Subject: Hand-set tensioner for alternator belt

Hello,

We sell replacement parts to garages and need a belt tensioner for small petrol cars and vans: an idler pulley on a bracket, set by hand by the mechanic with ordinary tools. We expect to sell 50,000 a year and want to pay no more than 6 euros each, ex works.

It bolts to a flat engine face with two tapped M8 holes, 140 mm apart. The garage reuses its hexagon bolts and plain washers. A belt strand can pass in front of the bolt heads. Facing the engine with the holes level, the pulley axis at mid-adjustment is 32 mm above the line through the holes and 41 mm left of the right-hand hole. The belt tightens as the pulley moves along that line; we need at least 15 mm of movement. The setting must then hold.

The pulley runs on the flat back of a five-rib PK belt, 17.8 mm wide, whose middle is 24 mm in front of the engine face. The belt can wander 1 mm either way. Its maker wants no pulley under 60 mm.

Belt tension reaches 450 N, with up to half a turn of wrap, pulling in any direction. Nothing may bend permanently at one and a half times that. Belt speed peaks at 35 m/s and averages 15 m/s; the part should last 3,000 hours. Expect -30 to 100 °C, road water, salt and grit.

Space is tight: at most 200 mm along the line of the holes, 90 mm square to it, and 40 mm out from the engine face. Nothing may stand out behind that face. Please keep it under 0.55 kg.

Regards,
Purchasing, replacement parts

# The design

**What the belt asks**

A belt at 450 N wrapped half round pulls the pulley with 2 × 450 = 900 N. I design for 1,000 N, as from a belt at 500 N, in any direction across the axis. The belt's middle is 24 mm ahead of the engine face, so the pull also tries to tip the bracket off the engine. That tipping, more than the pull itself, will size the steel.

**Moving along the line of the bolts**

The usual bracket pivots on one bolt and has an arc slot for the other. Here the pulley sits only 32 mm off the line of the bolts, so a swing of one radian moves it only 32 mm along that line. To get 15 mm I need 0.47 rad, and the arc at the other bolt is then 140 × 0.47 = 66 mm long. Half of that, plus the bolt's radius and a 5 mm wall, reaches 42 mm below the line, while a 70 mm pulley reaches 67 mm above it. That is 109 mm against the 90 allowed.

So the plate slides instead, on two straight slots in line with each other. Each is 9 mm wide, the normal clearance for M8, and 27 mm long, which gives an 8 mm shank 19 mm of travel. Nothing returns the plate, so friction must hold it. At 22 N·m an M8 bolt clamps with about 22 / (0.2 × 0.008) = 13.8 kN, and at a friction of 0.12 each bolt holds 1.65 kN on the engine face. The worst place is with the near bolt at the inner end of its slot, 31.5 mm along from the pulley axis. With a pull across the slots that bolt then takes 108.5/140 of the load, or 775 N; a slanting pull brings it to about 830 N.

A 10 mm hole between the pulley and the far slot takes a bar, so that the mechanic can lever the plate along while the bolts are loose.

**How big a pulley**

The belt's maker sets a floor of 60 mm. At 35 m/s a 60 mm pulley turns at 11,100 rpm, close to the 12,000 rpm limit of a sealed bearing of the size I need. At 70 mm it is 9,550 rpm. An 80 mm pulley would be slower still, but at the inner end of the travel the near bolt's washer comes to 36.9 mm from the pulley axis. An 80 mm rim would cover part of the bolt head. I take 70 mm, which leaves the washer 1.9 mm outside the rim.

The belt needs 17.8 + 2 = 19.8 mm of straight face. A width of 22 mm with 0.8 mm rounded edges gives 20.4 mm. The face is a plain cylinder without flanges, because the engine's grooved pulleys guide the belt.

**Bearing**

At 15 m/s the pulley makes 68 turns a second. A 6202 ball bearing, rated at about 7.7 kN, would last (7.7/0.9)³ million turns at 900 N, or 2,550 hours, which is too short. A 6203, at 9.55 kN, gives 4,870 hours. I buy it with rubber seals, C3 clearance, high-temperature grease and a knurled outer ring, as sold for moulded pulleys. It sits exactly under the middle of the belt face, so a centred belt does not tilt it.

**Pulley**

A pulley pressed from 2 mm steel sheet would weigh about 130 g and take the whole product to some 570 g, over the limit. Glass-filled nylon, PA6-GF30, brings it down to about 36 g, and at 50,000 a year a mould pays for itself.

Pressing the bearing into a finished nylon hub is risky. I estimate that heat and moisture can lift the hub from the steel by up to 0.15 mm a side, which would loosen a press fit. I mould the pulley round the bearing instead. The nylon fills 60 flutes 0.4 mm deep, so it stays keyed when it grows, and a lip on each side overlaps the outer ring by 2 mm.

The rim is 2.5 mm thick at its edges and about 3 mm further in, the web is 2.5 mm and the hub wall 3 mm, so the part cools evenly. Thirty ribs on each side brace the rim to the hub. They are 1.2 mm thick at the root, about half the web, to limit sink marks. The rear ribs stand between the front ones to keep the rim round. The rear lip runs on as a sleeve that shelters the rear seal. It also takes a disc gate, which feeds the hub all round and leaves no weld line.

A moulded belt face needs draft. Even half a degree over 22 mm would make it a cone, 0.19 mm higher at one end. I therefore skim the face after moulding, with a fine cut because it removes the moulded skin.

**Plate, and the room behind the belt**

The plate shares the room between engine and belt with the bolt heads. A hexagon head on its washer is at most 7.25 mm high. On a 5 mm plate it ends 12.25 mm from the engine, and the belt's rear edge, at its worst wander, runs at 14.1 mm. That leaves 1.85 mm.

In S355 steel I estimate 220 MPa just outside the near washer with 1,000 N across the slots, a margin of 1.6 on yield. Bending stress goes with the square of thickness, so a 4 mm plate would see about 345 MPa and have almost no margin. A 6 mm plate would add 55 g and take 1 mm from the bolt heads' room. I stay at 5 mm. The outline is a triangle with round corners, the shortest way round both slots and the pin. It is punched from strip in a progressive die and e-coated black, with the pin's seat kept bare.

**One pin instead of a screw, a spacer and a nut**

A screw from the front would need a loose spacer and something to hold it at the back. A nut cannot stand behind the engine face, and a thread in 5 mm of plate gives an M12 screw under three turns. Its head and washer would also reach 41 mm from the engine, over the limit. The price settles it: one cold-headed pin, riveted at both ends, replaces all three pieces.

The pin is soft C10C steel. A 30 mm foot bears on the plate and a 23 mm collar sets the belt's position. The tipping moment at the plate is 1,000 N × 19 mm = 19 N·m. Over the foot's 14.6 mm contact radius that pulls on the rivet with 1.3 kN, only 8 MPa in the 14 mm tail. The rivet fills a countersink and ends 0.3 mm below the plate's back.

In front, a dished steel shield covers the bearing's seal and leaves a 0.8 mm gap to the turning hub, too narrow for coarse grit. The pin's front head is riveted over the shield's neck and clamps shield and inner ring against the collar. Head and shield both stay behind the pulley's front face.

**Order of assembly**

The bearing goes into the mould and the pulley is moulded round it; then the gate is cut out and the belt face skimmed. The pin stands on its collar, tail up. The plate is pressed down on the foot and the tail is riveted. The bracket is turned over, the pulley slides on with its sleeve toward the plate, the shield follows, and the head is riveted. Each piece is then checked for run-out, noise and pulley height.

**Check against the brief**

- Bolt pattern, axis position and belt plane: met. The slots are 140 mm apart, the axis is 32 mm above their line and 41 mm left of the right-hand one, and the belt's middle is at 24 mm.
- Travel: met, 19 mm against 15.
- Holding the setting: met by calculation, 1.65 kN against about 830 N at the worse bolt. Loosening by vibration is to be tested.
- Pulley of 60 mm or more: met, 70 mm.
- Belt on the face at 1 mm of wander: met at nominal sizes, with 0.3 mm to spare each side. The pin's lean under load can take 0.2 mm of that, so the pulley's height must be held closely. The 0.1 mm left has to cover the tolerances of plate, pin and pulley. These are still to be added up, and if they come to more, the face must be wider.
- Peak speed: met, 9,550 rpm against 12,000.
- 3,000 hours: met for bearing fatigue, 4,870 hours. Grease life is to be tested.
- No permanent bend at 1,350 N: to be tested. I estimate 300 MPa beside the washer, but the stress right at its edge is higher and could yield locally. It must be calculated before release; if it passes yield, the plate must go to 6 mm. The nylon pulley's strength at 100 °C isn't worked out yet either.
- Heat, cold, water, salt and grit: to be tested, above all the nylon's ageing at 100 °C.
- Size: met, 179.5 mm long (198.5 mm swept over the whole travel), 79 mm high and 35 mm out from the engine, against 200, 90 and 40 mm.
- Nothing behind the engine face: met, as the rivet ends 0.3 mm short of it.
- Mass: met, about 475 g against 550 g, of which the plate is 276 g.
- Ordinary tools: met with an open-ended spanner. Where a strand runs in front of a bolt head, a socket cannot reach it.
- Price: not costed, so the 6 euros are not shown; pieces and assembly must be priced before release. The riveted pin, the punched plate and the moulded pulley serve it; the skim works against it.

Two more weak spots remain. With 1,000 N across the slots I estimate that the pin leans by up to 0.3 degrees, so belt tracking needs a test. That point stays open: if the belt runs off, the plate must be made stiffer. And a belt that stretches must be reset by hand.

design.py (build123d, millimetres) builds the pieces and their assembly, and ends with product, the parts list, where each made piece names the folder of its shop programs. Its other words: bodies: what moves as one, the first standing still; joins: how the copies of a body hold; joints: a tree, each at 0 in the pose drawn; order: each copy with the way it comes from, and how far; show: about six seconds of the product at work; stands: false if it is held, hung or bolted down; mounted: what a wall, door or bench holds; set: formed after fitting; part_of: the larger machine; carries: the load of its use; yearly: how many are made in a year; spec: the ratings, loads, sizes and flows of such a product.

FILE: design.py
"""Alternator belt tensioner: a nylon idler pulley on a sealed bearing, riveted to a slotted steel plate.

The plate slides on two M8 bolts of the engine, in two slots that lie in line.
It is levered along until the belt is tight, and the bolts clamp it there.
"""

from math import radians, tan

from build123d import *


# Bearing 6203-2RS C3 (ISO 15), as sold for moulded pulleys: a knurl round its outer ring keys the hub
BEARING_BORE, BEARING_D, BEARING_W = 17, 40, 12
INNER_RING_D, RING_GAP, BORE_EDGE = 24.4, 0.1, 0.6
SEAL_D, SEAL_RECESS = 34, 0.3
FLUTES, FLUTE_DEPTH, KNURL_W = 60, 0.4, 4

# Pulley
PULLEY_D, PULLEY_W = 70, 22  # a plain cylinder, for the back of a PK belt of up to five ribs
RIM_WALL, RIM_EDGE = 2.5, 0.8
RIM_STEP, RIM_STEP_DEPTH = 0.4, 5
DRAFT = 1
WEB, WEB_ROOT = 2.5, 0.7
HUB_D, HUB_EDGE = 46, 2.6
LIP_D, LIP = 36, 1.3  # the lips that trap the outer ring
SLEEVE_D, SLEEVE_WALL = 36.2, 2  # the rear lip runs on as a sleeve, which takes the disc gate and shelters the seal
RIBS, RIB_ROOT, RIB_DRAFT = 30, 1.2, 0.6
RIB_TOE, RIB_SWEEP = 0.5, 2.5
RIB_DEPTHS = (2, 5.3, 6.2)  # of its edge below the rim's face: at the toe, the sweep and the hub

# Dust shield
SHIELD_D, SHIELD_T, SHIELD_BEND = 46, 1, 1.5
SHIELD_FLOOR_D, SHIELD_RING_D = 28.5, (33, 41)
SHIELD_RISE, SHIELD_DROP = 2.3, 0.9
SHIELD_SEAT_D, SHIELD_LIFT = 22.5, 0.7  # the floor bears on the inner ring only, and lifts clear of the seal
NECK_H, NECK_BEND = 1.3, 1  # turned up round the pin
SHIELD_HOLE = BEARING_BORE + 0.3

# Plate, about the pin: x along the slots, y toward the apex
PLATE_T, PLATE_EDGE = 5, 0.4
APEX_R, APEX_AT = 21, (6, 0)  # behind the pulley
TIP_R, SLOT_Y = 12, -32
TIPS = ((-47.5, SLOT_Y), (108, SLOT_Y))
SLOT_W = 9  # ISO 273 clearance for M8
SLOT_L = 18
SLOTS = ((-41, SLOT_Y), (99, SLOT_Y))  # the far slot's length is that of the near one
LEVER_HOLE, LEVER_AT = 10, (62, -21)  # for the bar that levers the plate along
PLATE_GAP = 8  # the whole belt face runs clear of an M8 hexagon head on its washer, 7.25 high at most

# Pin: its collar is riveted down on the plate, and its head over the shield, which clamps the inner ring on the collar
HEAD_D, HEAD_H, HEAD_EDGE = 19.5, 1.3, 0.3
MARK_D, MARK_DEPTH = 1.2, 0.3
SEAT_D = BEARING_BORE - 0.01  # 17 g6, as the inner ring and its load stand still
COLLAR_D, PIN_FILLET = 23, 0.4  # the 6203's shoulder
FOOT_D, FOOT_H = 30, 3  # bears on the plate
PIN_HOLE, SINK_D = 14, 19  # in the plate, with a 90 degree countersink for the rivet
TAIL_D = PIN_HOLE + 0.08  # knurled and pressed in
RIVET_SUNK = 0.3  # below the mounting face

# The stack, measured from the pulley's front face
BEARING_AT = (PULLEY_W - BEARING_W) / 2
SHIELD_AT = BEARING_AT - SHIELD_T
PIN_AT = SHIELD_AT - NECK_H
PLATE_AT = PULLEY_W + PLATE_GAP
SEAT_L = BEARING_AT + BEARING_W - PIN_AT
FOOT_AT = PLATE_AT - PIN_AT
SINK = (SINK_D - TAIL_D) / 2

PLATE_TILT, PULLEY_TURN = 4.5, 5
AXIS_Z = TIP_R - Vector(TIPS[0]).rotate(Axis.Z, PLATE_TILT).Y


def corners(sketch, *points):
    """The sketch's vertices nearest to the given points."""
    return [sketch.vertices().sort_by_distance(point)[0] for point in points]


def knurl():
    """The V flutes round the outer ring, about its middle."""
    with BuildPart() as flutes:
        with BuildSketch():
            with PolarLocations(BEARING_D / 2, FLUTES):
                RegularPolygon(FLUTE_DEPTH, 4)
        extrude(amount=KNURL_W / 2, both=True)
    return flutes.part


def make_pulley():
    """Rim, web, hub and ribs in one moulding; z = 0 is the middle of the belt face, +z the rear."""
    face, web, ring = PULLEY_W / 2, WEB / 2, BEARING_W / 2
    outside, inside, hub = PULLEY_D / 2, PULLEY_D / 2 - RIM_WALL, HUB_D / 2
    step, lip, lean = face - RIM_STEP_DEPTH, ring + LIP, tan(radians(DRAFT))
    ledge, mouth = inside - RIM_STEP_DEPTH * lean, SLEEVE_D / 2
    rim_edges = [(outside, -face), (outside, face)]
    hub_edge = (hub - (lip - web) * lean, lip)
    toe, sweep, heel = (face - depth for depth in RIB_DEPTHS)
    rib_corner = (ledge - RIB_TOE, sweep)
    web_roots = [(ledge - RIM_STEP - (step - web) * lean, web), (hub, web)]

    with BuildPart() as ribs:
        with BuildSketch(Plane.XZ) as section:
            Polygon((hub - 1, web), (inside + 1, web), (inside + 1, toe), (inside - RIB_TOE, toe), rib_corner, (hub - 1, heel), align=None)
            fillet(corners(section.sketch_local, rib_corner), RIB_SWEEP)
        revolve(axis=Axis.Z)
        with BuildSketch(Plane.XY.offset(web)):
            with PolarLocations((hub + inside) / 2, RIBS):
                Rectangle(inside - hub + 4, RIB_ROOT)
        extrude(amount=face - web, taper=RIB_DRAFT, mode=Mode.INTERSECT)

    with BuildPart() as pulley:
        with BuildSketch(Plane.XZ) as section:
            Polygon((BEARING_D / 2, 0), (inside + 1, 0), (inside + 1, face), (inside, face), (ledge, step), (ledge - RIM_STEP, step),
                    *web_roots, hub_edge, (LIP_D / 2 + LIP * lean, lip), (LIP_D / 2, ring), (BEARING_D / 2, ring), align=None)
            fillet(corners(section.sketch_local, hub_edge), HUB_EDGE)
            fillet(corners(section.sketch_local, *web_roots), WEB_ROOT)
            mirror(about=Plane.XZ)
            Polygon((inside + 1, -face), *rim_edges, (inside + 1, face), align=None)
            fillet(corners(section.sketch_local, *rim_edges), RIM_EDGE)
            Polygon((LIP_D / 2, ring), (mouth + SLEEVE_WALL + LIP, ring), (mouth + SLEEVE_WALL, face), (mouth, face), align=None)
        revolve(axis=Axis.Z)
        add(knurl())
        add(ribs.part.mirror(Plane.XY))
        add(ribs.part.rotate(Axis.Z, 180 / RIBS))  # the rear ribs stand between the front ones, to keep the rim round
    return pulley.part


def shield_section(outer):
    """The sheet's section out to a radius: neck, floor, cone, raised ring, and an edge that turns back."""
    neck, floor, ring = (SHIELD_HOLE + SHIELD_T) / 2, SHIELD_T / 2, SHIELD_T / 2 - SHIELD_RISE
    ring_in, ring_out = (d / 2 for d in SHIELD_RING_D)
    run = SHIELD_D / 2 - ring_out
    with BuildSketch(Plane.XZ) as section:
        with BuildLine():
            FilletPolyline((neck, -NECK_H), (neck, floor), (SHIELD_SEAT_D / 2, floor), (SHIELD_FLOOR_D / 2, floor - SHIELD_LIFT),
                           (ring_in, ring), (ring_out, ring), (ring_out + 3 * run, ring + 3 * SHIELD_DROP), radius=[NECK_BEND] + 4 * [SHIELD_BEND])
        trace(line_width=SHIELD_T)
        Rectangle(2 * outer, SHIELD_D, mode=Mode.INTERSECT)
    return section.sketch


def make_shield():
    """z = 0 is the front of the floor, where it bears on the inner ring."""
    with BuildPart() as shield:
        revolve(shield_section(SHIELD_D / 2).faces(), Axis.Z)
    return shield.part


def make_pin():
    """As riveted over the shield and into the plate; z = 0 is the underside of the head."""
    head, seat, collar, foot, tail = (d / 2 for d in (HEAD_D, SEAT_D, COLLAR_D, FOOT_D, TAIL_D))
    back = FOOT_AT + PLATE_T
    steps = [(seat, SEAT_L), (collar, SEAT_L), (collar, FOOT_AT - FOOT_H), (foot, FOOT_AT - FOOT_H), (foot, FOOT_AT), (tail, FOOT_AT)]
    with BuildPart() as pin:
        with BuildSketch(Plane.XZ) as section:
            Polygon((0, MARK_DEPTH - HEAD_H), (MARK_D / 2, -HEAD_H), (head, -HEAD_H), (head, 0), (seat, 0), *steps,
                    (tail, back - SINK), (SINK_D / 2 - RIVET_SUNK, back - RIVET_SUNK), (0, back - RIVET_SUNK), align=None)
            chamfer(corners(section.sketch_local, (head, -HEAD_H)), HEAD_EDGE)
            fillet(corners(section.sketch_local, *steps), PIN_FILLET)
        revolve(axis=Axis.Z)
    return pin.part


def plate_outline():
    """A triangle with round corners."""
    with BuildSketch() as outline:
        with Locations(APEX_AT):
            Circle(APEX_R)
        with Locations(*TIPS):
            Circle(TIP_R)
        make_hull()
    return outline.sketch


def make_plate():
    """z = 0 is the face toward the pulley."""
    with BuildPart() as plate:
        extrude(plate_outline(), PLATE_T)
        with BuildSketch():
            Circle(PIN_HOLE / 2)
            with Locations(*SLOTS):
                SlotCenterToCenter(SLOT_L, SLOT_W)
            with Locations(LEVER_AT):
                Circle(LEVER_HOLE / 2)
        extrude(amount=PLATE_T, mode=Mode.SUBTRACT)
        fillet(plate.edges().filter_by(Plane.XY), PLATE_EDGE)
        with Locations((0, 0, PLATE_T)):
            CounterSinkHole(PIN_HOLE / 2, SINK_D / 2, counter_sink_angle=90)
    return plate.part


def make_inner_ring():
    with BuildPart() as ring:
        with BuildSketch():
            Circle(INNER_RING_D / 2)
            Circle(BEARING_BORE / 2, mode=Mode.SUBTRACT)
        extrude(amount=BEARING_W)
        fillet(ring.edges().filter_by(GeomType.CIRCLE).group_by(SortBy.RADIUS)[0], BORE_EDGE)
    return ring.part


def make_outer_ring():
    # Balls, cage and both seals are drawn as one with this ring
    with BuildPart() as ring:
        with BuildSketch():
            Circle(BEARING_D / 2)
            Circle((INNER_RING_D + RING_GAP) / 2, mode=Mode.SUBTRACT)
        extrude(amount=BEARING_W)
        with Locations((0, 0, 0), (0, 0, BEARING_W)):
            Cylinder(SEAL_D / 2, 2 * SEAL_RECESS, mode=Mode.SUBTRACT)
        with Locations((0, 0, BEARING_W / 2)):
            add(knurl(), mode=Mode.SUBTRACT)
    return ring.part


def on_axis(x, turn=0):
    return Pos(x, 0, AXIS_Z) * Plane.YZ.location * Rot(0, 0, turn)


if __name__ == "__main__":
    assembly = Compound(children=[
        on_axis(PLATE_AT, PLATE_TILT) * make_plate(),  # Plate-1
        on_axis(BEARING_AT) * make_inner_ring(),  # Bearing inner ring-1
        on_axis(BEARING_AT, PULLEY_TURN) * make_outer_ring(),  # Bearing outer ring-1
        on_axis(PULLEY_W / 2, PULLEY_TURN) * make_pulley(),  # Pulley-1
        on_axis(SHIELD_AT) * make_shield(),  # Dust shield-1
        on_axis(PIN_AT) * make_pin(),  # Pin-1
    ])

HUB_LOAD = 1000  # newtons, from a belt at 500 N wrapped half round; taken across the bolt line, the worst way for the plate
BEARING = {"bought": "ball bearing 6203-2RS C3 for moulded pulleys, knurled outer ring, high-temperature grease", "material": "bearing steel 100Cr6", "finish": "steel"}
product = {
    "name": "Alternator belt tensioner",
    "yearly": 50000,
    "pieces": {
        "Plate": {"folder": "plate", "material": "structural steel S355", "finish": "#15181c paint"},  # a black e-coat
        "Pulley": {"folder": "pulley", "material": "PA6-GF30", "finish": "#1e2228 plastic"},
        "Dust shield": {"folder": "dust_shield", "material": "steel DC01", "finish": "#dcc08a zinc steel"},  # yellow passivated
        "Pin": {"folder": "pin", "material": "cold-heading steel C10C", "finish": "#303338 zinc steel", "set": True},  # black passivated
        "Bearing inner ring": {**BEARING, "grams": 20},
        "Bearing outer ring": {**BEARING, "grams": 47},
    },
    "bodies": {"bracket": ["Plate-1", "Bearing inner ring-1", "Dust shield-1", "Pin-1"], "pulley": ["Pulley-1", "Bearing outer ring-1"]},
    "joins": [["Pulley-1", "Bearing outer ring-1", "overmould"], ["Pin-1", "Plate-1", "press"], ["Pin-1", "Plate-1", "stake"], ["Pin-1", "Dust shield-1", "stake"]],
    "joints": [{"name": "spin", "type": "hinge", "on": "bracket", "moves": "pulley", "at": [PULLEY_W / 2, 0, AXIS_Z], "axis": [1, 0, 0]}],
    "order": [
        {"group": "wheel", "steps": [
            {"put": ["Bearing inner ring-1", "Bearing outer ring-1"]},
            {"put": ["Pulley-1"], "from": [-1, 0, 0], "travel": 25},  # not slid on but injection moulded round the bearing
        ]},
        {"put": ["Pin-1"]},
        {"put": ["Plate-1"], "from": [1, 0, 0], "travel": 20},  # pressed down on the foot; then the tail is riveted
        {"put": ["@wheel"], "from": [-1, 0, 0], "travel": 40},
        {"put": ["Dust shield-1"], "from": [-1, 0, 0], "travel": 20},  # then the head is riveted over its neck
    ],
    "show": [{"move": {"spin": 1080}, "seconds": 6, "steady": True}],
    "stands": False,
    "mounted": ["Plate-1"],  # by the engine's two M8 bolts, 140 apart, on which it slides 19 mm; they are not supplied, so the slide is no joint here
    "part_of": "car engine's alternator belt drive",
    "carries": [{"on": ["Pulley-1"], "newtons": HUB_LOAD, "way": [0, 0, -1]}],
    "spec": {"loads": [{"on": "Pulley-1", "newtons": HUB_LOAD, "way": way} for way in ([0, 0, -1], [0, 1, 0])], "size": [35, 179, 83], "grams": 475},
}
